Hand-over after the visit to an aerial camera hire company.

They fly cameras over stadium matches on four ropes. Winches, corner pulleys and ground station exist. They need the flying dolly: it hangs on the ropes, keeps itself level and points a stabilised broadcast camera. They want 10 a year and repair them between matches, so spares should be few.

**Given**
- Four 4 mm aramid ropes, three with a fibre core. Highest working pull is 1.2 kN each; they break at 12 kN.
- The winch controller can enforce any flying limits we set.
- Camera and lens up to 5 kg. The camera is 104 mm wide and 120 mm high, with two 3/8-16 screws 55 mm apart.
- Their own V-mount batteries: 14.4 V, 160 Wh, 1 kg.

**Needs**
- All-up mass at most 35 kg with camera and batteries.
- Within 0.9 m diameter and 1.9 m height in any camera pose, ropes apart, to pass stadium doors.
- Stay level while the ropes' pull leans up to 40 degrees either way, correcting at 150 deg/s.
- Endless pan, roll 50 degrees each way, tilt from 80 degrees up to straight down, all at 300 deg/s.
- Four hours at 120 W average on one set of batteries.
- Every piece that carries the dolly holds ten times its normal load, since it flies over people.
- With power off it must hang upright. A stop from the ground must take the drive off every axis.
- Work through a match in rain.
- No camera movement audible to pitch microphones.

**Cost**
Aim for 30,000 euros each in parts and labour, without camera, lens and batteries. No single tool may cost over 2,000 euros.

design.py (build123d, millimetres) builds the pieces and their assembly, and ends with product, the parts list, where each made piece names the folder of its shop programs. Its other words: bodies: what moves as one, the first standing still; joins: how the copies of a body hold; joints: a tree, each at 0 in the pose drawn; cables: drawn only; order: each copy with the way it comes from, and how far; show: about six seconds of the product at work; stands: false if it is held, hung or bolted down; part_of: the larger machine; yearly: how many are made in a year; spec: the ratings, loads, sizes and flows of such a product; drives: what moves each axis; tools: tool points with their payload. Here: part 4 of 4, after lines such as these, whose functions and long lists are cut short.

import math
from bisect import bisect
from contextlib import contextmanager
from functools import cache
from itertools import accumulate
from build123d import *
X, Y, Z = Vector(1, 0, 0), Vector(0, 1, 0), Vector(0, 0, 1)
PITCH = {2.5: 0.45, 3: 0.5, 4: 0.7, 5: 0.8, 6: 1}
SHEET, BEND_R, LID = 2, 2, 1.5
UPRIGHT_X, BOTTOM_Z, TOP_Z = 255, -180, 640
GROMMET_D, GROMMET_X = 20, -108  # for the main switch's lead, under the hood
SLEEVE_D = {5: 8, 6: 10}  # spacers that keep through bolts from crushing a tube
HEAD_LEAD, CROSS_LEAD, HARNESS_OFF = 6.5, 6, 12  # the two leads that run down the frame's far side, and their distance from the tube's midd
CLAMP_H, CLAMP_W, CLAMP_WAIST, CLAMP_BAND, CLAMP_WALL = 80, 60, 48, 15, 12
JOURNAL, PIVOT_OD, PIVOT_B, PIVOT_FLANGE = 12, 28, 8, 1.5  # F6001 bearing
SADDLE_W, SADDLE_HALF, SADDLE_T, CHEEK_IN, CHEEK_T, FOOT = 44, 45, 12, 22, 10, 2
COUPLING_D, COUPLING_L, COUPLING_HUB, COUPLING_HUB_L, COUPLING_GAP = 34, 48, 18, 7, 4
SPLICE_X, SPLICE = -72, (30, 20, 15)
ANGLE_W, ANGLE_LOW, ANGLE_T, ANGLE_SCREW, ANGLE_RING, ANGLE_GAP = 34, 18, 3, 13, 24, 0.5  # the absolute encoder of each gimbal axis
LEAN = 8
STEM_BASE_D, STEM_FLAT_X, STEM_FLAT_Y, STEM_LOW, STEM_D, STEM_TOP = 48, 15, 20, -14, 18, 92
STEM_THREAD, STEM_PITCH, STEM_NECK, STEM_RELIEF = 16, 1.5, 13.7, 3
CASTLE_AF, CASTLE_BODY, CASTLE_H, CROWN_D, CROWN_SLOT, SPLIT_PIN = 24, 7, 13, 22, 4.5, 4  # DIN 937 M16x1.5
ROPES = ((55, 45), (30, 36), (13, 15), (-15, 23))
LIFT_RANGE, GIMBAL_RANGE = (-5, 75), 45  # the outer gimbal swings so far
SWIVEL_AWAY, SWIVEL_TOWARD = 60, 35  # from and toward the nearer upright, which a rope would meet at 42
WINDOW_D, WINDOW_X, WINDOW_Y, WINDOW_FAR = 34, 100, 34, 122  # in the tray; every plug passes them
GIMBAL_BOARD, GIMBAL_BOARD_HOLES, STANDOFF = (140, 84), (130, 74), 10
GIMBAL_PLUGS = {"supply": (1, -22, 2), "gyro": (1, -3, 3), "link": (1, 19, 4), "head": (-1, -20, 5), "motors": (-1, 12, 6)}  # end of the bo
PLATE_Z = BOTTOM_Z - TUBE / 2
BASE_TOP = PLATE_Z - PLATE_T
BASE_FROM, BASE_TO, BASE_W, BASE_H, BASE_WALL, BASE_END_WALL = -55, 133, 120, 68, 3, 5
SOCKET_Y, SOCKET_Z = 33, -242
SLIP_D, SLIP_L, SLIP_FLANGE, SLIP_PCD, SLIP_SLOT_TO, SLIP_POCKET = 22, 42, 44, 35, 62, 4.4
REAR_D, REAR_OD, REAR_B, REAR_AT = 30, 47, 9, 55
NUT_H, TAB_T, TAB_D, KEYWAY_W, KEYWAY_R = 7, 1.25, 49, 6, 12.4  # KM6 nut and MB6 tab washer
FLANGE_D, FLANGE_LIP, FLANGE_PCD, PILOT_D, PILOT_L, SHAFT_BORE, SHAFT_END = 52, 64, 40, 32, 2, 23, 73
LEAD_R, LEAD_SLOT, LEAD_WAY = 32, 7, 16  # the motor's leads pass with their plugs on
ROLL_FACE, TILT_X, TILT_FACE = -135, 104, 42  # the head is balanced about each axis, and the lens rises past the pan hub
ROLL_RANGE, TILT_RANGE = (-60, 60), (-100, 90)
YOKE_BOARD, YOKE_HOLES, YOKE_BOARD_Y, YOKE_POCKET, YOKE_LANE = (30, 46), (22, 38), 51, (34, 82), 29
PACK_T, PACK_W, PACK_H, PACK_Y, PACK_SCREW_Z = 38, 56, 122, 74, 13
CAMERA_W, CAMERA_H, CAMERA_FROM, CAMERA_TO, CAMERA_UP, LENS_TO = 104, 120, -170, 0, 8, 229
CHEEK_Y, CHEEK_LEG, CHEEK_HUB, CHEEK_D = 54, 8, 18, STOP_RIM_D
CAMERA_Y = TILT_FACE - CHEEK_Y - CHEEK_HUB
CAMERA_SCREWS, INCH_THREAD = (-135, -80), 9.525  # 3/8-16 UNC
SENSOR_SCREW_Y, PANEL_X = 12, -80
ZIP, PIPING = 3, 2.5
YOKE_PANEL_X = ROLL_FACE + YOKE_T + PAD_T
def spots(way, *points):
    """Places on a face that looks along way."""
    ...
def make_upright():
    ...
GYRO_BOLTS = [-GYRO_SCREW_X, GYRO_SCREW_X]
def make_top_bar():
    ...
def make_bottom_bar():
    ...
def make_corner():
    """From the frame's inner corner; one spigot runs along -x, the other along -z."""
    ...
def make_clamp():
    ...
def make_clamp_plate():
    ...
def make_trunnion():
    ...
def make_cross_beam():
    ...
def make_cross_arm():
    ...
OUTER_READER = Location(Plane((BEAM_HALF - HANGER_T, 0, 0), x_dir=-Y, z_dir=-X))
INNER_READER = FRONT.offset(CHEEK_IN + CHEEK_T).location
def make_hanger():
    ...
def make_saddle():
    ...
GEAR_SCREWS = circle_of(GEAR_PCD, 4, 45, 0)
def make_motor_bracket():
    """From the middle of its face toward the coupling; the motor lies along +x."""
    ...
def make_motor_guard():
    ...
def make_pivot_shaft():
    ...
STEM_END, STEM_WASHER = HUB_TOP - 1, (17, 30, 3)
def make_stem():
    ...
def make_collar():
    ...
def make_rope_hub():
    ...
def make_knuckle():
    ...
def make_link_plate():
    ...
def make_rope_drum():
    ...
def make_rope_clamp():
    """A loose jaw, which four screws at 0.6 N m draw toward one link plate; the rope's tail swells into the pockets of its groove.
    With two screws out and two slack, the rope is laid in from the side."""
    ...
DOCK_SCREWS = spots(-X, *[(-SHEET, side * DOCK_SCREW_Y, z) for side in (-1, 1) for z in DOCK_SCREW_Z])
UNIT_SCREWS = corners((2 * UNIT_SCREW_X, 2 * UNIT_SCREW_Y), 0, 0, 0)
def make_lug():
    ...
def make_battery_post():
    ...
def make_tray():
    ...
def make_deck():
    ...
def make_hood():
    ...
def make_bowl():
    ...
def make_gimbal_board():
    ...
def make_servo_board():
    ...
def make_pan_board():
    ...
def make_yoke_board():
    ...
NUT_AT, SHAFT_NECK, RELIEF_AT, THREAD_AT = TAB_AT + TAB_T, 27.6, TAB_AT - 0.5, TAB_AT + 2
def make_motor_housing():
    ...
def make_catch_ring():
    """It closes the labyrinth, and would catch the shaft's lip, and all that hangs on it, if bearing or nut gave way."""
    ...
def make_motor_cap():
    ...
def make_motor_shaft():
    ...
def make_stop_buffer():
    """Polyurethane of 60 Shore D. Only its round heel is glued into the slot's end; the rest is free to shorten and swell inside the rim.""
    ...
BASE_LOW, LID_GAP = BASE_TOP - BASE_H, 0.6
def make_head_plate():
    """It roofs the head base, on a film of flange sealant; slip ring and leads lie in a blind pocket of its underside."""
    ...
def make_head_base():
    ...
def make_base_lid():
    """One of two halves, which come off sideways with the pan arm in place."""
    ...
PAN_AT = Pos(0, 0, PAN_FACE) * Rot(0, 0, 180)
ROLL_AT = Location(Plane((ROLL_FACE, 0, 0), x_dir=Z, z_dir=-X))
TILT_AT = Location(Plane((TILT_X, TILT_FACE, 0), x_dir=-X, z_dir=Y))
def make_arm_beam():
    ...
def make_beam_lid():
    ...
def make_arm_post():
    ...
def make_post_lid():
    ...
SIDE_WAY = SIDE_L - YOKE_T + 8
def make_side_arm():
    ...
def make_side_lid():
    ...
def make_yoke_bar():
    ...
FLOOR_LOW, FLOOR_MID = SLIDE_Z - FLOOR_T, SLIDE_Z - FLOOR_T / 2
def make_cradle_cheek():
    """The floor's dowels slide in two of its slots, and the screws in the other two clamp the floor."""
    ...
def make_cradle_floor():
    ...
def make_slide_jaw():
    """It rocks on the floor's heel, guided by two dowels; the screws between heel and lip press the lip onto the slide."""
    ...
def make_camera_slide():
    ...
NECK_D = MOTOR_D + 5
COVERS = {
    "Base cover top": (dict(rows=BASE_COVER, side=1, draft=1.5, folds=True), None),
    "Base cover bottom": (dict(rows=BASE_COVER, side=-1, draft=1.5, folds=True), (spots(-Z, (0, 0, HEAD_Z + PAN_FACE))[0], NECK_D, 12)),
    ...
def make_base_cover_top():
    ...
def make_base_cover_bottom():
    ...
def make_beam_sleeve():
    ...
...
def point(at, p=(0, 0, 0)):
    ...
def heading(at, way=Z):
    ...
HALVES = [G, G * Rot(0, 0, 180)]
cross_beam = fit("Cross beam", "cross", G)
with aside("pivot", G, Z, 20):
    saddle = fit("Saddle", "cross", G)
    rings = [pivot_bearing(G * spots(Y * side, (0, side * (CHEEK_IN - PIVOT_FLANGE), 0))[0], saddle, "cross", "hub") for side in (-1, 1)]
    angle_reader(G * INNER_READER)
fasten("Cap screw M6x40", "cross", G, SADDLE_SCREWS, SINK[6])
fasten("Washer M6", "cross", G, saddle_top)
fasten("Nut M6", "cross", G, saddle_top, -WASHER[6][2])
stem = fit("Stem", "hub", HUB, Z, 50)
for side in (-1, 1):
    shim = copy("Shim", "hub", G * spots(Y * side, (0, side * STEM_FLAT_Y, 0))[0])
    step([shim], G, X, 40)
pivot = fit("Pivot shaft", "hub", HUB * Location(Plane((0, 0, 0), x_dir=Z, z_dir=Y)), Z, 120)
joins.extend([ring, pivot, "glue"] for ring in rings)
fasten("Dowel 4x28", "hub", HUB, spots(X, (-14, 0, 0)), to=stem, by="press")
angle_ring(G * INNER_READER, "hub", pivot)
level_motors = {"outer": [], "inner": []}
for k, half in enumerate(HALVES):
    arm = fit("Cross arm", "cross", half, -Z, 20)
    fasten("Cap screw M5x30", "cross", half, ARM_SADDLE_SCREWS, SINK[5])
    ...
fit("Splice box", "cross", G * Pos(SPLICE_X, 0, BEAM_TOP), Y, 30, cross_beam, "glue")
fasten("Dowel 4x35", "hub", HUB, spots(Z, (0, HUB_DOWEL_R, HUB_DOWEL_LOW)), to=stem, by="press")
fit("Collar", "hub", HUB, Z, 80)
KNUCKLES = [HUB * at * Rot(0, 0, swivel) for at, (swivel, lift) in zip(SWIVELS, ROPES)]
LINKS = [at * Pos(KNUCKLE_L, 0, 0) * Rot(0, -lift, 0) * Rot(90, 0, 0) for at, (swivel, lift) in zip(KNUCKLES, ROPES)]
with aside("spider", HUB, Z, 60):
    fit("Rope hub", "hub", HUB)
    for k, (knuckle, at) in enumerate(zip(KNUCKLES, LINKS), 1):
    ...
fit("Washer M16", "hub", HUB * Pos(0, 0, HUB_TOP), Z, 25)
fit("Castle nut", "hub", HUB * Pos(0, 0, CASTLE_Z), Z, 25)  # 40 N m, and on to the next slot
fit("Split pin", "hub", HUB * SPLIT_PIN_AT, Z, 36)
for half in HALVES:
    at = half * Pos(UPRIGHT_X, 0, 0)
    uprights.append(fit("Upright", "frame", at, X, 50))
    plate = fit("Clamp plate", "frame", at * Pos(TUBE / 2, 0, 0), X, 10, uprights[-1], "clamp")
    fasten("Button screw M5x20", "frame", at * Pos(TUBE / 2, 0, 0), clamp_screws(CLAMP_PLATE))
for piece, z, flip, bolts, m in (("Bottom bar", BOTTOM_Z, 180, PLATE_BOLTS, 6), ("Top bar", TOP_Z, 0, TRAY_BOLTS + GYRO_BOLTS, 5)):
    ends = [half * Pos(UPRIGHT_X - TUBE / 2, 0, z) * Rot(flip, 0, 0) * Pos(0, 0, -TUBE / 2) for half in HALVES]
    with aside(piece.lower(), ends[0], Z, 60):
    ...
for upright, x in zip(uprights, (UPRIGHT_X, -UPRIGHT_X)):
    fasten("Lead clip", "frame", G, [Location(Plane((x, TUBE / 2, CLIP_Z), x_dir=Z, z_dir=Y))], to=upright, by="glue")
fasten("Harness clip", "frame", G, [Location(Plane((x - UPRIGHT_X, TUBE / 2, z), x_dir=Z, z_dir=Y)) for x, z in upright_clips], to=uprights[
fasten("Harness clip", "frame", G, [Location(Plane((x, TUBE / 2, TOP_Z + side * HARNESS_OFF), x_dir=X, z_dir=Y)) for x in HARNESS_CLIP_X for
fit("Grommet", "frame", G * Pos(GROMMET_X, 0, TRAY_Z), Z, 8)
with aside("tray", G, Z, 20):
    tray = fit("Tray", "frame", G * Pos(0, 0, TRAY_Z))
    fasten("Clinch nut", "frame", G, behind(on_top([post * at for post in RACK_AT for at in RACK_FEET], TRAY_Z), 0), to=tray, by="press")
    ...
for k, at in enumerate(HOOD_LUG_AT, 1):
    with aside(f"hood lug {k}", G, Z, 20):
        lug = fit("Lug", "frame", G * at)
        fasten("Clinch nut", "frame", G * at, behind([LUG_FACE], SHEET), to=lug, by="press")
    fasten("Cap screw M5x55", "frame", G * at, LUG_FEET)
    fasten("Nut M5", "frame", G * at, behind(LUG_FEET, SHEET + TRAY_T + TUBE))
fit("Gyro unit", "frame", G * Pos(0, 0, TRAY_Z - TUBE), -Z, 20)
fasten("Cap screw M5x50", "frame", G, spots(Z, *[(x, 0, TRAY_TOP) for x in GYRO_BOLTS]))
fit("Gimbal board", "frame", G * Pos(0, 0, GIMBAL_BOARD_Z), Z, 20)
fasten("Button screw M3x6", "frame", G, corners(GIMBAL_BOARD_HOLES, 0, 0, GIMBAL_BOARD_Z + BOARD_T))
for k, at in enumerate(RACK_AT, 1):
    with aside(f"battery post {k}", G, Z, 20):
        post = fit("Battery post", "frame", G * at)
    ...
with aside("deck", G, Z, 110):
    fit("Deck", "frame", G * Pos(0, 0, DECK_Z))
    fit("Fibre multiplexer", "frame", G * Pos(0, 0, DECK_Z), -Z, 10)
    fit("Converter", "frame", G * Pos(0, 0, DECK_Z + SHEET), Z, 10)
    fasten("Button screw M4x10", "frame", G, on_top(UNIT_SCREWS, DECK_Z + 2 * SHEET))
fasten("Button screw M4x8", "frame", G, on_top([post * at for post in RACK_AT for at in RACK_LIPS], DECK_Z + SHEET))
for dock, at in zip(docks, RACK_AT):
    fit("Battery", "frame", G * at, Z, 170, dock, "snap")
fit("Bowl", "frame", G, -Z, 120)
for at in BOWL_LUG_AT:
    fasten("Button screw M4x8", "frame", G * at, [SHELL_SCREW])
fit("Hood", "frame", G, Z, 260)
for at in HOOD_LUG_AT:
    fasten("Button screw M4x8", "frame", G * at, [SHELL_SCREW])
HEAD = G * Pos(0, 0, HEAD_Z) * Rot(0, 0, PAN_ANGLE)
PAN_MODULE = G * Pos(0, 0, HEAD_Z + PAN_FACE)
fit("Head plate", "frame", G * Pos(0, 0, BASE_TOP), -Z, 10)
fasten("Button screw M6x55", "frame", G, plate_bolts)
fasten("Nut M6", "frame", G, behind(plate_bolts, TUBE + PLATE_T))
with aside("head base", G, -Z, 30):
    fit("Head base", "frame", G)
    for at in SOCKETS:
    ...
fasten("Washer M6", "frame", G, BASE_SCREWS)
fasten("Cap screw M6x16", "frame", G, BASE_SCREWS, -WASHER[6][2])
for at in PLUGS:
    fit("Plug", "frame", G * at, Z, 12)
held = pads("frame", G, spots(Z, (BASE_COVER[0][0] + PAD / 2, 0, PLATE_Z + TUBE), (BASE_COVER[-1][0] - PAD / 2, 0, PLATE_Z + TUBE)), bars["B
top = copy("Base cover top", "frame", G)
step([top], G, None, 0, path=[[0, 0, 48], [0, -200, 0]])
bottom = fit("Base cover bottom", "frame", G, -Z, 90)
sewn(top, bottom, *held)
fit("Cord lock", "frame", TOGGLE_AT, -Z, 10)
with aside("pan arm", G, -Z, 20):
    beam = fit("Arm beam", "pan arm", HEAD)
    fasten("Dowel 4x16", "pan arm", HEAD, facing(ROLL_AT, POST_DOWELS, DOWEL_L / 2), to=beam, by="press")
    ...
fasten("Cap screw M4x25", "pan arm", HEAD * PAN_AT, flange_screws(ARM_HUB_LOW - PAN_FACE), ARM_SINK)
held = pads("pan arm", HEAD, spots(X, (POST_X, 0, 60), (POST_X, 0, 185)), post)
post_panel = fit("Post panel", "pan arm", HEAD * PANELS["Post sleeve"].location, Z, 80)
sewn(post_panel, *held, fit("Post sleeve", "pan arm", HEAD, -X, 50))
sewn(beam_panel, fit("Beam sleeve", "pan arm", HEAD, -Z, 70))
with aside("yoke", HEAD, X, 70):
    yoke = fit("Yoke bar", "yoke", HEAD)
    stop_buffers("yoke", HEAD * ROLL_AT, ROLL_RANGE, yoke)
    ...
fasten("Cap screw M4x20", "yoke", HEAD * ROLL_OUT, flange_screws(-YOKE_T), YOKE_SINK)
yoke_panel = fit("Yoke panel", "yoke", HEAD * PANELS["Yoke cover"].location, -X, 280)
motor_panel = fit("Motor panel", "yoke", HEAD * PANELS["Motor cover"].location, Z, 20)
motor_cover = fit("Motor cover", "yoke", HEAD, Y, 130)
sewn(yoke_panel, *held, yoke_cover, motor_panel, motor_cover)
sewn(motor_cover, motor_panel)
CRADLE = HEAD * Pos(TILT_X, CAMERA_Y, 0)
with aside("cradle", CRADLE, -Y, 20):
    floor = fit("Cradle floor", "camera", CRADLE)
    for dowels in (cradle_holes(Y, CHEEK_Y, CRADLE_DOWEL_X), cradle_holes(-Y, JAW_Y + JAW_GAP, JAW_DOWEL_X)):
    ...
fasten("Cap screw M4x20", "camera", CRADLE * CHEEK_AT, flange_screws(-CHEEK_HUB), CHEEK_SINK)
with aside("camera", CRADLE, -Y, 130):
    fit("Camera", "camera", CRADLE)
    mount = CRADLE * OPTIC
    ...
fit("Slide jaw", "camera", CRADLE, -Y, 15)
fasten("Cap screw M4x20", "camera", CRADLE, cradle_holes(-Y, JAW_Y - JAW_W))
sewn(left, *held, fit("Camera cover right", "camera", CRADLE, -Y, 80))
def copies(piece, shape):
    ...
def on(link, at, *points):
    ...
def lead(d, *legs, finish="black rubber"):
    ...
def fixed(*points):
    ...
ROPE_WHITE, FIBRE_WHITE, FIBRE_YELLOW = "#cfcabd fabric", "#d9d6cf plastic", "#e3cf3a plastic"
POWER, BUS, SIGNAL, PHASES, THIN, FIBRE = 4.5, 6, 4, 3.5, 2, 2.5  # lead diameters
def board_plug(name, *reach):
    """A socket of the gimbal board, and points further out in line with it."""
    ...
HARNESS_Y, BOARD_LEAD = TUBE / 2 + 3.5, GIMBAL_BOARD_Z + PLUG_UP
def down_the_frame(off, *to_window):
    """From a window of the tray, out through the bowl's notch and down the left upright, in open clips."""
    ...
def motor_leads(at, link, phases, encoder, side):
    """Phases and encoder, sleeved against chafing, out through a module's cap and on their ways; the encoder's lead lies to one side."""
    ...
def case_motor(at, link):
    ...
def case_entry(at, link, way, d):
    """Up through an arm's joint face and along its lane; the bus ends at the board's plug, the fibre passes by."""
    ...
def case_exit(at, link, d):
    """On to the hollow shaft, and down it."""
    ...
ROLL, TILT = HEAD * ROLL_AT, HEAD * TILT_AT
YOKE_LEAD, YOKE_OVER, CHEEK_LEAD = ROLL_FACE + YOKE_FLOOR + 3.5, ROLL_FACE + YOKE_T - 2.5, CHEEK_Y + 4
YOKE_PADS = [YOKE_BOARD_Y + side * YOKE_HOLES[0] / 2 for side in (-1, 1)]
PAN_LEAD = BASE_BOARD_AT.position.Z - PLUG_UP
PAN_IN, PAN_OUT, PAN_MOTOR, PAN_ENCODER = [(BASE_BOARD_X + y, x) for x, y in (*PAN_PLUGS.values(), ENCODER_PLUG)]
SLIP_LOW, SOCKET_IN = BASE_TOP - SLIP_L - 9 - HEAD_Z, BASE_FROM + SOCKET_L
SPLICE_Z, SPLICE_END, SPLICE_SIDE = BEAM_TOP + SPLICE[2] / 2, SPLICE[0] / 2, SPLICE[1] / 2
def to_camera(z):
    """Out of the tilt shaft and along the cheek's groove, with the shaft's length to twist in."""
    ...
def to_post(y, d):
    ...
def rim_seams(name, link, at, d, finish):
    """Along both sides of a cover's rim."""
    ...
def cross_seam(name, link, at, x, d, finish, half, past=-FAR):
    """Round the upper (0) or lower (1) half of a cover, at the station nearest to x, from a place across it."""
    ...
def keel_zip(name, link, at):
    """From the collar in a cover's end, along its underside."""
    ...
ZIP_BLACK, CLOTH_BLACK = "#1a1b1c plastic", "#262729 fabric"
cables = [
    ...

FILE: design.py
    lead(THIN, on("cross", G * INNER_READER, (-ANGLE_W / 2, -6, ANGLE_T / 2), (-30, -6, ANGLE_T / 2)), on("cross", G, (-44, -5, SPLICE_Z), (SPLICE_X + SPLICE_END, -5, SPLICE_Z))),
    lead(THIN, on("cross", HALVES[1] * OUTER_READER, (ANGLE_W / 2, -6, ANGLE_T / 2), (26, -6, ANGLE_T / 2)),
         on("cross", G, (-185, 23, -45), (-165, 14, -56), (-100, 14, -56), (SPLICE_X - 10, 22, SPLICE_Z), (SPLICE_X - 10, SPLICE_SIDE, SPLICE_Z))),
    # head base
    lead(HEAD_LEAD, board_plug("head"), down_the_frame(HARNESS_OFF, (-6 - WINDOW_X, GIMBAL_PLUGS["head"][1], BOARD_LEAD), (-6 - WINDOW_X, HARNESS_Y, BOARD_LEAD)),
         fixed(*[(-UPRIGHT_X - HARNESS_OFF, y, z) for y, z in ((HARNESS_Y, 75), (CLAMP_W / 2 + 3.5, 45), (CLAMP_W / 2 + 3.5, -45), (HARNESS_Y, -75), (HARNESS_Y, BOTTOM_Z + 20))],
               (-228, HARNESS_Y, PLATE_Z + 2), (-162, HARNESS_Y, PLATE_Z + 2), (-138, HARNESS_Y, PLATE_Z - 14), (-112, -8, SOCKET_Z + 3),
               (BASE_FROM - PLUG_BEND, -8, SOCKET_Z), (BASE_FROM - PLUG_BEND, SOCKET_Y - PLUG_TAIL, SOCKET_Z))),
    lead(BUS, fixed((SOCKET_IN, SOCKET_Y, SOCKET_Z), (SOCKET_IN + 6, SOCKET_Y, SOCKET_Z), (-16, 52, SOCKET_Z), (50, 52, BASE_LOW + 12), (*PAN_IN, BASE_LOW + 12), (*PAN_IN, PAN_LEAD - 8))),
    lead(BUS, fixed((*PAN_OUT, PAN_LEAD - 8), (*PAN_OUT, SOCKET_Z - 8), (56, 4.5, SOCKET_Z - 8), (56, 4.5, BASE_TOP + 1), (SLIP_FLANGE / 2, 4.5, BASE_TOP + 1))),
    lead(THIN, fixed((SOCKET_IN, -SOCKET_Y, SOCKET_Z), (SOCKET_IN + 6, -SOCKET_Y, SOCKET_Z), (-14, -52, SOCKET_Z), (51, -52, SOCKET_Z), (51, -6, PAN_LEAD - 3), (45, -6, BASE_TOP + 1.5),
                     (SLIP_FLANGE / 2, -6, BASE_TOP + 1.5)), finish=FIBRE_YELLOW),
    *motor_leads(PAN_MODULE, "frame",
                 fixed((LEAD_R - 1, -1, BASE_TOP - 1), (56, -1, BASE_TOP - 1), (56, -3, PAN_LEAD - 8), (56, PAN_MOTOR[1], PAN_LEAD), (*PAN_MOTOR, PAN_LEAD)),
                 fixed((LEAD_R - 2, -4, BASE_TOP - 3), (62, -4, BASE_TOP - 3), (62, -4, PAN_LEAD - 18), (*PAN_ENCODER, PAN_LEAD - 18), (*PAN_ENCODER, PAN_LEAD - 2)), -1),
    # arms and camera
    lead(BUS, to_post(-1.4, BUS)),
    *case_motor(ROLL, "pan arm"),
    lead(BUS, case_exit(ROLL, "pan arm", BUS), on("yoke", HEAD, (YOKE_LEAD, -4, -1.4), (YOKE_LEAD, 24, -1.4), (YOKE_OVER - 1, YOKE_PADS[0], 6))),
    lead(POWER, on("yoke", HEAD, (ROLL_FACE, -PACK_Y, 0), (YOKE_OVER, -PACK_Y, 0), (YOKE_OVER, 30, 0), (YOKE_OVER - 1, YOKE_PADS[0], -6))),

    lead(POWER, on("yoke", HEAD, (ROLL_FACE, PACK_Y, 0), (YOKE_OVER, PACK_Y, 0), (YOKE_OVER - 1, YOKE_PADS[1] - 2, -6))),
    lead(BUS, on("yoke", HEAD, (YOKE_OVER - 1, YOKE_PADS[1], 6), (YOKE_LEAD + 3, YOKE_POCKET[1], -1.4)), case_entry(TILT, "yoke", SIDE_WAY - 1, BUS)),
    *case_motor(TILT, "yoke"),
    lead(BUS, case_exit(TILT, "yoke", BUS), to_camera(-1.4)),
    lead(THIN, to_post(3, THIN), case_exit(ROLL, "pan arm", THIN),
         on("yoke", HEAD, (YOKE_LEAD + 2, 4, 3), (YOKE_LEAD + 2, 26, 3), (YOKE_OVER, 37, 3), (YOKE_OVER, 46, 13), (YOKE_OVER, 66, 13), (YOKE_LEAD, YOKE_POCKET[1], 3)),
         case_entry(TILT, "yoke", SIDE_WAY, THIN), case_exit(TILT, "yoke", THIN), to_camera(3), finish=FIBRE_YELLOW),
    lead(3, on("camera", CRADLE, (-14, 0, FLOOR_LOW - 3.5), (-45, 0, FLOOR_LOW - 3.5), (-45, CHEEK_LEAD - 1, FLOOR_LOW - 3.5), (-45, CHEEK_LEAD - 1, -14), (PANEL_X, CHEEK_LEAD - 1, -14))),
    *[lead(3, on("camera", CRADLE * OPTIC * at, (0, 0, -at.position.Z - 6), (0, 0, 0))) for at in LENS_DRIVES],
    # zips and piped seams of the covers
    *rim_seams("Base cover top", "frame", G, ZIP, ZIP_BLACK),
    *rim_seams("Camera cover left", "camera", CRADLE, ZIP, ZIP_BLACK),
    # A zip runs from each collar to its cover's rim, so that the cover comes off with the head in one piece. The cloth is drawn closed under it
    cross_seam("Base cover bottom", "frame", G, 0, ZIP, ZIP_BLACK, 1, NECK_D / 2),
    cross_seam("Camera cover left", "camera", CRADLE, 0, ZIP, ZIP_BLACK, 0, CHEEK_D / 2 + 2),
    keel_zip("Yoke cover", "yoke", HEAD),
    *rim_seams("Beam sleeve", "pan arm", HEAD, PIPING, CLOTH_BLACK),
    *rim_seams("Post sleeve", "pan arm", HEAD, PIPING, CLOTH_BLACK),
    *rim_seams("Motor cover", "yoke", HEAD, PIPING, CLOTH_BLACK),
    cross_seam("Post sleeve", "pan arm", HEAD, -30, PIPING, CLOTH_BLACK, 0),
    cross_seam("Motor cover", "yoke", HEAD, 120, PIPING, CLOTH_BLACK, 0),
    *[cross_seam(name, "frame", G, 100, PIPING, CLOTH_BLACK, half) for half, name in enumerate(("Base cover top", "Base cover bottom"))],
    *[cross_seam(name, "camera", CRADLE, x, PIPING, CLOTH_BLACK, half) for half, name in enumerate(("Camera cover left", "Camera cover right")) for x in (-170, LENS_TO)],
    *[cross_seam("Yoke cover", "yoke", HEAD, x, PIPING, CLOTH_BLACK, half) for half in (0, 1) for x in (-168, YOKE_PANEL_X)],
]


if __name__ == "__main__":
    assembly = Compound(children=[
        *copies("Cross beam", make_cross_beam()),  # Cross beam
        *copies("Saddle", make_saddle()),  # Saddle
        *copies("Pivot bearing outer", make_pivot_bearing_outer()),  # Pivot bearing outer
        *copies("Pivot bearing inner", make_pivot_bearing_inner()),  # Pivot bearing inner
        *copies("Stem", make_stem()),  # Stem
        *copies("Shim", make_ring(JOURNAL, 16, CHEEK_IN - PIVOT_FLANGE - STEM_FLAT_Y)),  # Shim
        *copies("Pivot shaft", make_pivot_shaft()),  # Pivot shaft
        *copies("Cross arm", make_cross_arm()),  # Cross arm
        *copies("Coupling", make_coupling()),  # Coupling
        *copies("Motor bracket", make_motor_bracket()),  # Motor bracket
        *copies("Level motor", make_level_motor()),  # Level motor
        *copies("Level motor shaft", make_level_motor_shaft()),  # Level motor shaft
        *copies("Motor guard", make_motor_guard()),  # Motor guard
        *copies("Hanger", make_hanger()),  # Hanger
        *copies("Clamp", make_clamp()),  # Clamp
        *copies("Trunnion", make_trunnion()),  # Trunnion
        *copies("Splice box", make_splice_box()),  # Splice box
        *copies("Angle reader", make_angle_reader()),  # Angle reader
        *copies("Angle ring", make_angle_ring()),  # Angle ring
        *copies("Collar", make_collar()),  # Collar
        *copies("Rope hub", make_rope_hub()),  # Rope hub
        *copies("Rope drum", make_rope_drum()),  # Rope drum
        *copies("Link plate", make_link_plate()),  # Link plate
        *copies("Rope clamp", make_rope_clamp()),  # Rope clamp
        *copies("Knuckle", make_knuckle()),  # Knuckle
        *copies("Pin bush", make_pin_bush()),  # Pin bush
        *copies("Shoulder screw", make_shoulder_screw()),  # Shoulder screw
        *copies("Castle nut", make_castle_nut()),  # Castle nut
        *copies("Split pin", make_split_pin()),  # Split pin
        *copies("Upright", make_upright()),  # Upright
        *copies("Clamp plate", make_clamp_plate()),  # Clamp plate
        *copies("Bottom bar", make_bottom_bar()),  # Bottom bar
        *copies("Corner", make_corner()),  # Corner
        *copies("Top bar", make_top_bar()),  # Top bar
        *copies("Main switch", make_main_switch()),  # Main switch
        *copies("Switch nut", make_panel_nut(6, 8, 1.6)),  # Switch nut
        *copies("Lead clip", make_lead_clip()),  # Lead clip
        *copies("Harness clip", make_harness_clip()),  # Harness clip
        *copies("Grommet", make_grommet(GROMMET_D)),  # Grommet
        *copies("Tray", make_tray()),  # Tray
        *copies("Clinch nut", make_clinch_nut()),  # Clinch nut
        *copies("Standoff", make_standoff()),  # Standoff
        *copies("Lug", make_lug()),  # Lug
        *copies("Gyro unit", make_gyro()),  # Gyro unit
        *copies("Gimbal board", make_gimbal_board()),  # Gimbal board
        *copies("Battery post", make_battery_post()),  # Battery post
        *copies("Battery dock", make_battery_dock()),  # Battery dock
        *copies("Dock contact", make_dock_contact()),  # Dock contact
        *copies("Deck", make_deck()),  # Deck
        *copies("Fibre multiplexer", make_multiplexer()),  # Fibre multiplexer
        *copies("Converter", make_converter()),  # Converter
        *copies("Battery", make_battery()),  # Battery
        *copies("Bowl", make_bowl()),  # Bowl
        *copies("Hood", make_hood()),  # Hood
        *copies("Head plate", make_head_plate()),  # Head plate
        *copies("Head base", make_head_base()),  # Head base
        *copies("Socket", make_socket()),  # Socket
        *copies("Socket nut", make_panel_nut(16, 19, 3)),  # Socket nut
        *copies("Motor housing", make_motor_housing()),  # Motor housing
        *copies("Stator", make_stator()),  # Stator
        *copies("Windings", make_windings()),  # Windings
        *copies("Motor shaft", make_motor_shaft()),  # Motor shaft
        *copies("Front bearing outer", make_front_bearing_outer()),  # Front bearing outer
        *copies("Front bearing inner", make_front_bearing_inner()),  # Front bearing inner
        *copies("Rotor", make_rotor()),  # Rotor
        *copies("Encoder ring", make_encoder_ring()),  # Encoder ring
        *copies("Motor cap", make_motor_cap()),  # Motor cap
        *copies("Encoder reader", make_encoder_reader()),  # Encoder reader
        *copies("Rear bearing outer", make_rear_bearing_outer()),  # Rear bearing outer
        *copies("Rear bearing inner", make_rear_bearing_inner()),  # Rear bearing inner
        *copies("Wave spring", make_wave_spring()),  # Wave spring
        *copies("Tab washer", make_tab_washer()),  # Tab washer
        *copies("Shaft nut", make_shaft_nut()),  # Shaft nut
        *copies("Catch ring", make_catch_ring()),  # Catch ring
        *copies("Slip ring stator", make_slip_ring_stator()),  # Slip ring stator
        *copies("Slip ring rotor", make_slip_ring_rotor()),  # Slip ring rotor
        *copies("Pan board", make_pan_board()),  # Pan board
        *copies("Servo board", make_servo_board()),  # Servo board
        *copies("Yoke board", make_yoke_board()),  # Yoke board
        *copies("Base lid", make_base_lid()),  # Base lid
        *copies("Plug", make_plug()),  # Plug
        *copies("Cover pad", make_pad()),  # Cover pad
        *copies("Base cover top", make_base_cover_top()),  # Base cover top
        *copies("Base cover bottom", make_base_cover_bottom()),  # Base cover bottom
        *copies("Cord lock", make_cord_lock()),  # Cord lock
        *copies("Arm beam", make_arm_beam()),  # Arm beam
        *copies("Arm post", make_arm_post()),  # Arm post
        *copies("Post lid", make_post_lid()),  # Post lid
        *copies("Beam lid", make_beam_lid()),  # Beam lid
        *copies("Beam panel", make_beam_panel()),  # Beam panel
        *copies("Post panel", make_post_panel()),  # Post panel
        *copies("Post sleeve", make_post_sleeve()),  # Post sleeve
        *copies("Beam sleeve", make_beam_sleeve()),  # Beam sleeve
        *copies("Yoke bar", make_yoke_bar()),  # Yoke bar
        *copies("Stop buffer", make_stop_buffer()),  # Stop buffer
        *copies("Head pack", make_head_pack()),  # Head pack
        *copies("Side arm", make_side_arm()),  # Side arm
        *copies("Side lid", make_side_lid()),  # Side lid
        *copies("Yoke cover", make_yoke_cover()),  # Yoke cover
        *copies("Yoke panel", make_yoke_panel()),  # Yoke panel
        *copies("Motor panel", make_motor_panel()),  # Motor panel
        *copies("Motor cover", make_motor_cover()),  # Motor cover
        *copies("Cradle floor", make_cradle_floor()),  # Cradle floor
        *copies("Cradle cheek", make_cradle_cheek()),  # Cradle cheek
        *copies("Tilt sensor", make_tilt_sensor()),  # Tilt sensor
        *copies("Camera cover left", make_camera_cover_left()),  # Camera cover left
        *copies("Camera", make_camera()),  # Camera
        *copies("Lens", make_lens()),  # Lens
        *copies("Lens front", make_lens_front()),  # Lens front
        *copies("Camera slide", make_camera_slide()),  # Camera slide
        *copies("Camera screw", make_camera_screw()),  # Camera screw
        *copies("Slide jaw", make_slide_jaw()),  # Slide jaw
        *copies("Camera cover right", make_camera_cover_right()),  # Camera cover right
        *copies("Button screw M3x10", make_button_screw(3, 10)),  # Button screw M3x10
        *copies("Button screw M3x12", make_button_screw(3, 12)),  # Button screw M3x12
        *copies("Button screw M3x6", make_button_screw(3, 6)),  # Button screw M3x6
        *copies("Button screw M3x8", make_button_screw(3, 8)),  # Button screw M3x8
        *copies("Button screw M4x10", make_button_screw(4, 10)),  # Button screw M4x10
        *copies("Button screw M4x30", make_button_screw(4, 30)),  # Button screw M4x30
        *copies("Button screw M4x8", make_button_screw(4, 8)),  # Button screw M4x8
        *copies("Button screw M5x12", make_button_screw(5, 12)),  # Button screw M5x12
        *copies("Button screw M5x16", make_button_screw(5, 16)),  # Button screw M5x16
        *copies("Button screw M5x20", make_button_screw(5, 20)),  # Button screw M5x20
        *copies("Button screw M5x8", make_button_screw(5, 8)),  # Button screw M5x8
        *copies("Button screw M6x55", make_button_screw(6, 55)),  # Button screw M6x55
        *copies("Cap screw M2.5x8", make_cap_screw(2.5, 8)),  # Cap screw M2.5x8
        *copies("Cap screw M3x16", make_cap_screw(3, 16)),  # Cap screw M3x16
        *copies("Cap screw M4x12", make_cap_screw(4, 12)),  # Cap screw M4x12
        *copies("Cap screw M4x16", make_cap_screw(4, 16)),  # Cap screw M4x16
        *copies("Cap screw M4x20", make_cap_screw(4, 20)),  # Cap screw M4x20
        *copies("Cap screw M4x25", make_cap_screw(4, 25)),  # Cap screw M4x25
        *copies("Cap screw M4x30", make_cap_screw(4, 30)),  # Cap screw M4x30
        *copies("Cap screw M4x8", make_cap_screw(4, 8)),  # Cap screw M4x8
        *copies("Cap screw M5x30", make_cap_screw(5, 30)),  # Cap screw M5x30
        *copies("Cap screw M5x50", make_cap_screw(5, 50)),  # Cap screw M5x50
        *copies("Cap screw M5x55", make_cap_screw(5, 55)),  # Cap screw M5x55
        *copies("Cap screw M6x16", make_cap_screw(6, 16)),  # Cap screw M6x16
        *copies("Cap screw M6x35", make_cap_screw(6, 35)),  # Cap screw M6x35
        *copies("Cap screw M6x40", make_cap_screw(6, 40)),  # Cap screw M6x40
        *copies("Dowel 4x16", make_dowel(4, 16)),  # Dowel 4x16
        *copies("Dowel 4x28", make_dowel(4, 28)),  # Dowel 4x28
        *copies("Dowel 4x35", make_dowel(4, 35)),  # Dowel 4x35
        *copies("Dowel 5x16", make_dowel(5, 16)),  # Dowel 5x16
        *copies("Flat screw M3x10", make_flat_screw()),  # Flat screw M3x10
        *copies("Nut M5", make_nut(5)),  # Nut M5
        *copies("Nut M6", make_nut(6)),  # Nut M6
        *copies("Set screw M4x5", make_set_screw()),  # Set screw M4x5
        *copies("Tube spacer M5", make_tube_spacer(5)),  # Tube spacer M5
        *copies("Tube spacer M6", make_tube_spacer(6)),  # Tube spacer M6
        *copies("Washer M16", make_ring(*WASHER[16])),  # Washer M16
        *copies("Washer M6", make_ring(*WASHER[6])),  # Washer M6
    ])


# ---------------------------------------------------------------- product
AL, HARD_AL, BENT_AL, STAINLESS = "aluminium 6061-T6", "aluminium 7075-T6", "aluminium 5052-H32", "stainless steel 303"
BLACK = "#1e1f21 anodised aluminium"
MADE = [
    ("aluminium 6063-T6", BLACK, ["Upright", "Top bar", "Bottom bar"]),
    (AL, BLACK, ["Corner", "Clamp", "Clamp plate", "Cross arm", "Hanger", "Saddle", "Motor bracket", "Rope clamp", "Head plate", "Head base", "Motor housing", "Motor cap",
                 "Arm beam", "Arm post", "Side arm", "Yoke bar", "Cradle cheek", "Cradle floor", "Slide jaw", "Camera slide"]),
    (HARD_AL, BLACK, ["Cross beam", "Rope hub", "Knuckle", "Motor shaft", "Catch ring"]),
    (HARD_AL, "#8a8f90 anodised aluminium", ["Link plate", "Rope drum"]),
    (AL, "#d8401e anodised aluminium", ["Collar"]),
    (BENT_AL, BLACK, ["Motor guard", "Tray", "Deck", "Lug", "Base lid", "Beam lid", "Post lid", "Side lid"]),
    ("steel DC01", "zinc steel", ["Battery post"]),  # its weight balances the head
    (STAINLESS, "stainless steel", ["Trunnion", "Pivot shaft"]),
    ("stainless steel 316", "stainless steel", ["Stem"]),
    ("ASA", "#232427 plastic", ["Hood", "Bowl"]),
    ("fabric", "#262729 fabric", [*COVERS, "Beam panel", "Post panel", "Yoke panel", "Motor panel"]),
    ("FR4", "green", ["Gimbal board", "Pan board", "Servo board", "Yoke board"]),
    ("rubber PU", "black rubber", ["Stop buffer"]),
]
pieces = {name: {"folder": name.lower().replace(" ", "_"), "material": material, "finish": finish} for material, finish, names in MADE for name in names}


def thread(d, pitch, at, depth, male=False):
    return {"male": male, "d": d, "pitch": pitch, "from": point(at), "to": point(at, (0, 0, -depth))}


def tapped(holes, m, depth):
    return [thread(m, PITCH[m], at, depth) for at in holes]


def bought(name, material, finish, grams, threads=None):
    return {"bought": name, "material": material, "finish": finish, "grams": grams, **({"threads": threads} if threads else {})}


STANDARDS = {"Cap screw": "ISO4762", "Button screw": "ISO7380", "Flat screw": "ISO10642", "Set screw": "ISO4026", "Nut": "ISO7040", "Washer": "ISO7089", "Dowel": "ISO2338"}
for name in places:
    kind, _, size = name.rpartition(" ")
    if kind in STANDARDS:
        pieces[name] = {"bought": f"{STANDARDS[kind]} {size}", "material": "stainless steel 304", "finish": "stainless steel"}

TORQUE_MOTOR = "frameless torque motor 70 x 18, bore 40, 1.25 N m, peak 3.5 N m, wound for 24 V 3.5 A"
GEAR_MOTOR = "planetary gear motor 22 mm, 333:1, 24 V 0.8 A, 30 rpm, 3 N m"
ANGLE_ENCODER = "magnetic ring encoder, bore 12, absolute 14 bit, PWM output, 3.3 V, potted"
ENCODER = "inductive ring encoder, bore 34, absolute 19 bit, 3.3 V"
SLIP_RING = "capsule slip ring 22 mm, 12 ways 5 A and one single-mode fibre"
DOCK = "V-mount battery plate with latch and release lever, sprung contacts and 10 A leads"
LENS = "wide zoom lens 4.5 mm, B4 mount, with zoom, focus and iris drives, 12 V"
PIVOT_BEARING, FRONT_BEARING, REAR_BEARING = "flanged ball bearing F6001-2RS 12 x 28 x 8", "thin section ball bearing 6810-2RS C3 50 x 65 x 7, 6.1 kN", "ball bearing 6906-2RS 30 x 47 x 9, 5 kN"
STEEL, GROUND, PLASTIC = "bearing steel", "ground steel", "black plastic"
pieces["Motor shaft"]["threads"] = [thread(REAR_D, 1.5, Pos(0, 0, SHAFT_END), SHAFT_END - THREAD_AT, True)]
pieces["Stem"]["threads"] = [thread(STEM_THREAD, STEM_PITCH, Pos(0, 0, STEM_TOP), STEM_TOP - STEM_END - STEM_RELIEF, True)]
pieces.update({
    "Shoulder screw": bought("shoulder screw 8 x 30, M6, ISO 7379, A4-80", "stainless steel 316", "stainless steel", 19, [thread(6, 1, Pos(0, 0, -2.6), 8.4, True)]),
    "Camera screw": bought("camera screw 3/8-16 x 14", "stainless steel 304", "stainless steel", 12, [thread(INCH_THREAD, 1.5875, Pos(), 14, True)]),
    "Pin bush": bought("flanged plain bush 8 x 10 x 7.5, flange 15, plastic", "filled pa6 with solid lubricant", "dark grey plastic", 0.45),
    "Castle nut": bought("thin castle nut DIN 937 M16x1.5, A4", "stainless steel 316", "stainless steel", 22, [thread(STEM_THREAD, STEM_PITCH, Pos(0, 0, CASTLE_H), CASTLE_H)]),
    "Split pin": bought("split pin ISO1234 4 x 32, A4", "stainless steel 316", "stainless steel", 3),
    "Clinch nut": {"bought": "CLINCH M4"},
    "Shim": bought("shim ring 12 x 16 x 0.5", "stainless steel 304", "stainless steel", 0.4),
    "Standoff": bought("brass spacer M3, 10 long, tapped through", "brass", "brass", 1.7, tapped([Pos(0, 0, STANDOFF)], 3, STANDOFF)),
    **{f"Tube spacer M{m}": bought(f"round aluminium spacer {d} x {m + 0.4:g}, 38 long", "aluminium", "aluminium", d / 2 - 1) for m, d in SLEEVE_D.items()},
    "Grommet": bought("EPDM cable bush 20/16 for a 2 mm wall", "rubber EPDM", "black rubber", 1.3),
    "Lead clip": bought("self-adhesive cable clip 5 mm", "PA6", PLASTIC, 1),
    "Harness clip": bought("self-adhesive open cable clip 6.5 mm", "PA6", PLASTIC, 0.8),
    "Cover pad": bought("self-adhesive hook-and-loop pad 16 x 16", "fabric", "black fabric", 0.3),
    "Cord lock": bought("cord lock for a draw cord", "acetal (POM)", PLASTIC, 4),
    "Pivot bearing outer": bought(PIVOT_BEARING, STEEL, GROUND, 17),
    "Pivot bearing inner": bought(PIVOT_BEARING, STEEL, GROUND, 7),
    "Front bearing outer": bought(FRONT_BEARING, STEEL, GROUND, 32),
    "Front bearing inner": bought(FRONT_BEARING, STEEL, GROUND, 20),
    "Rear bearing outer": bought(REAR_BEARING, STEEL, GROUND, 31),
    "Rear bearing inner": bought(REAR_BEARING, STEEL, GROUND, 18),
    "Shaft nut": bought("slotted shaft nut KM6, M30x1.5", "steel C45", "zinc steel", 43, [thread(REAR_D, 1.5, Pos(0, 0, NUT_H), NUT_H)]),
    "Tab washer": bought("tab washer MB6 for a KM6 nut", "steel DC01", "zinc steel", 8),
    "Wave spring": bought("crest-to-crest wave spring for a 65 mm bearing, free height 4, 150 N at 1.5", "stainless spring steel 301", "stainless steel", 4),
    "Stator": bought(TORQUE_MOTOR, "laminated silicon steel", "steel", 161),
    "Windings": bought(TORQUE_MOTOR, "copper, potted", "copper", 110),
    "Rotor": bought(TORQUE_MOTOR, "steel ring with neodymium magnets", "nickel", 112),
    "Encoder ring": bought(ENCODER, "glass-epoxy", "green", 6),
    "Encoder reader": bought(ENCODER, "glass-epoxy", "green", 11),
    "Angle reader": bought(ANGLE_ENCODER, "glass-epoxy", PLASTIC, 4),
    "Angle ring": bought(ANGLE_ENCODER, "steel ring with a bonded magnet", "blackened steel", 6),
    "Slip ring stator": bought(SLIP_RING, "aluminium", "aluminium", 42),
    "Slip ring rotor": bought(SLIP_RING, "rubber NBR", "black rubber", 8),
    "Level motor": bought(GEAR_MOTOR, "steel", "#3a3c40 paint", 150, tapped(GEAR_SCREWS, 2.5, 5)),
    "Level motor shaft": bought(GEAR_MOTOR, "steel C45", "steel", 6),
    "Coupling": bought("slip coupling 34 mm with Oldham disc for 0.8 mm and 1 deg of misalignment, bores 6 and 8, set to 3.5 N m", "aluminium", "#303236 paint", 85,
                       [thread(4, 0.7, at, COUPLING_HUB / 2 - bore / 2) for z, bore in COUPLING_SETS for at in spots(X, (COUPLING_HUB / 2, 0, z))]),
    "Dock contact": bought(DOCK, "brass, gold plated", "brass", 2),
    "Battery dock": bought(DOCK, "ABS", PLASTIC, 106, tapped([at * Pos(0, 0, -SHEET) for at in DOCK_SCREWS], 3, 8)),
    "Battery": bought("V-mount lithium-ion battery 14.4 V 160 Wh 10 A, with protection and thermistor", "PC", "#34363a plastic", 1000),
    "Converter": bought("DC converter, four fused diode-joined 14.4 V inputs, remote on, outputs 24 V 10 A with constant-current limit and 12 V 8 A", "aluminium", BLACK, 300),
    "Fibre multiplexer": bought("two-path fibre video and data multiplexer 12 V 12 W", "aluminium", BLACK, 480, tapped(UNIT_SCREWS, 4, 8)),
    "Gyro unit": bought("gyro attitude sensor, CAN, 12 V 1 W", "aluminium", BLACK, 130, tapped(spots(Z, *[(x, 0, 0) for x in GYRO_BOLTS]), 5, 10)),
    "Main switch": bought("miniature toggle switch, on-off, 30 V 3 A, bush M6x0.75", "PA6", PLASTIC, 5, [thread(6, 0.75, Pos(0, 0, 5), 5 + SHEET, True)]),
    "Switch nut": bought("panel nut M6x0.75, 8 across flats", "brass, nickel plated", "nickel", 0.4, [thread(6, 0.75, Pos(0, 0, 1.6), 1.6)]),
    "Splice box": bought("potting box 30 x 20 x 15, filled with resin", "ABS", PLASTIC, 12),
    "Socket": bought("M12 hybrid panel socket, 60 V 12 A and one fibre", "brass, nickel plated", "nickel", 18, [thread(16, 1.5, Pos(), SOCKET_L, True), thread(12, 1, Pos(0, 0, 4), 9)]),
    "Socket nut": bought("panel nut M16x1.5, 19 across flats", "brass, nickel plated", "nickel", 2.8, [thread(16, 1.5, Pos(0, 0, 3), 3)]),
    "Plug": bought("M12 hybrid angled plug, keyed, with screw ring, 60 V 12 A and one fibre", "PA6", PLASTIC, 18, [thread(12, 1, Pos(0, 0, 4), 8, True)]),
    "Head pack": bought("lithium-ion pack 22.2 V 75 Wh 15 A, with 1 A charger, ideal-diode output, remote on, protection, thermistor and XT30 socket", "PC", PLASTIC, 450, tapped(spots(X, (0, 0, -PACK_SCREW_Z), (0, 0, PACK_SCREW_Z)), 4, 8)),
    "Tilt sensor": bought("inertial sensor module, CAN with 120 ohm terminator, 24 V 0.5 W", "aluminium", BLACK, 14),
    "Camera": bought("box camera, 2/3 inch, B4 mount, fibre output, 24 V 40 W", "magnesium alloy", "#3a3c40 paint", 2500,
                     [thread(INCH_THREAD, 1.5875, at, 10) for at in spots(-Z, *[(x, 0, CAMERA_UP - CAMERA_H / 2) for x in CAMERA_SCREWS])]),
    "Lens": bought(LENS, "aluminium and glass", "black paint", 2000),
    "Lens front": bought(LENS, "glass", "clear", 100),
})


def hinge(name, on, moves, at, way, span=None, **more):
    return {"name": name, "type": "hinge", "on": on, "moves": moves, "at": point(at), "axis": heading(at, way), **({"range": list(span)} if span else {}), **more}


joints = [
    hinge("outer gimbal", "frame", "cross", G, X, (-GIMBAL_RANGE, GIMBAL_RANGE)),
    hinge("inner gimbal", "cross", "hub", G, Y, (LEAN - GIMBAL_RANGE, LEAN + GIMBAL_RANGE)),
    hinge("pan", "frame", "pan arm", HEAD * PAN_AT, Z),
    hinge("roll", "pan arm", "yoke", HEAD * ROLL_AT, -Z, ROLL_RANGE),
    hinge("tilt", "yoke", "camera", HEAD * TILT_AT, -Z, TILT_RANGE),
]
# The winches' controller keeps the dolly where each rope clears its upright
for k, (swivel, lift) in enumerate(ROPES):
    spread = {f"rope swivel {(k + step_) % 4 + 1}": turn - ROPES[(k + step_) % 4][0] for step_, turn in ((1, SWIVEL_AWAY / 2), (2, 0), (3, -SWIVEL_AWAY / 2))}
    span = (-SWIVEL_AWAY, SWIVEL_TOWARD) if k % 2 else (-SWIVEL_TOWARD, SWIVEL_AWAY)
    joints.append(hinge(f"rope swivel {k + 1}", "hub", f"knuckle {k + 1}", KNUCKLES[k], Z, [end - swivel for end in span], holds_by="load", after=spread))
    joints.append(hinge(f"rope lift {k + 1}", f"knuckle {k + 1}", f"link {k + 1}", LINKS[k], Z, (LIFT_RANGE[0] - lift, LIFT_RANGE[1] - lift), holds_by="load"))


def fly(outer, inner):
    """The hub leans with the ropes while the frame stays level."""
    return {"outer gimbal": outer, "inner gimbal": inner, **{f"rope lift {k + 1}": lift for k, lift in enumerate((-outer / 2, -inner / 2, outer / 2, inner / 2))}}


product = {
    "name": "Four-rope stadium camera dolly",
    "part_of": "four-rope stadium camera system, whose winches and corner pulleys stand round the pitch",
    "yearly": 10,
    "stands": False,  # it hangs on its four ropes
    "pieces": pieces,
    "bodies": bodies,
    "joins": joins,
    "joints": joints,
    "drives": [
        # two gear motors of 3 N m share each gimbal axis, and their couplings slip at 3.5 N m each; one of the two is named for both
        *[{"joint": f"{axis} gimbal", "by": motors[:2], "rated": 6, "peak": 7, "speed": 180} for axis, motors in level_motors.items()],
        *[{"joint": axis, "by": drive, "rated": 1.25, "peak": 3.5, "speed": 360} for axis, drive in (("pan", pan_drive), ("roll", roll_drive), ("tilt", tilt_drive))],
    ],
    "tools": [{"on": "Camera slide-1", "at": point(HEAD, (TILT_X, CAMERA_Y, CAMERA_UP)), "payload_kg": 5}],
    "cables": cables,
    "order": open_steps[0],
    "show": [
        {"move": {"pan": 150, "tilt": -25, **fly(20, 22), "rope swivel 1": -25, "rope swivel 2": -35, "rope swivel 4": 10}, "seconds": 1.6},
        {"move": {"pan": 230, "tilt": -90, "roll": 0, **fly(-26, 22), "rope swivel 2": -20, "rope swivel 3": -10}, "seconds": 1.5},
        {"move": {"pan": 300, "tilt": 20, "roll": 35, **fly(-8, -6)}, "seconds": 1.5},
        {"move": {"pan": 360, "tilt": 0, "roll": 0, **fly(0, 0), **{f"rope swivel {k}": 0 for k in (1, 2, 3, 4)}}, "seconds": 1.4},
    ],
    "spec": {"grams": 32000, "volts": 14.4, "watts": 120, "run_hours": 4},
}
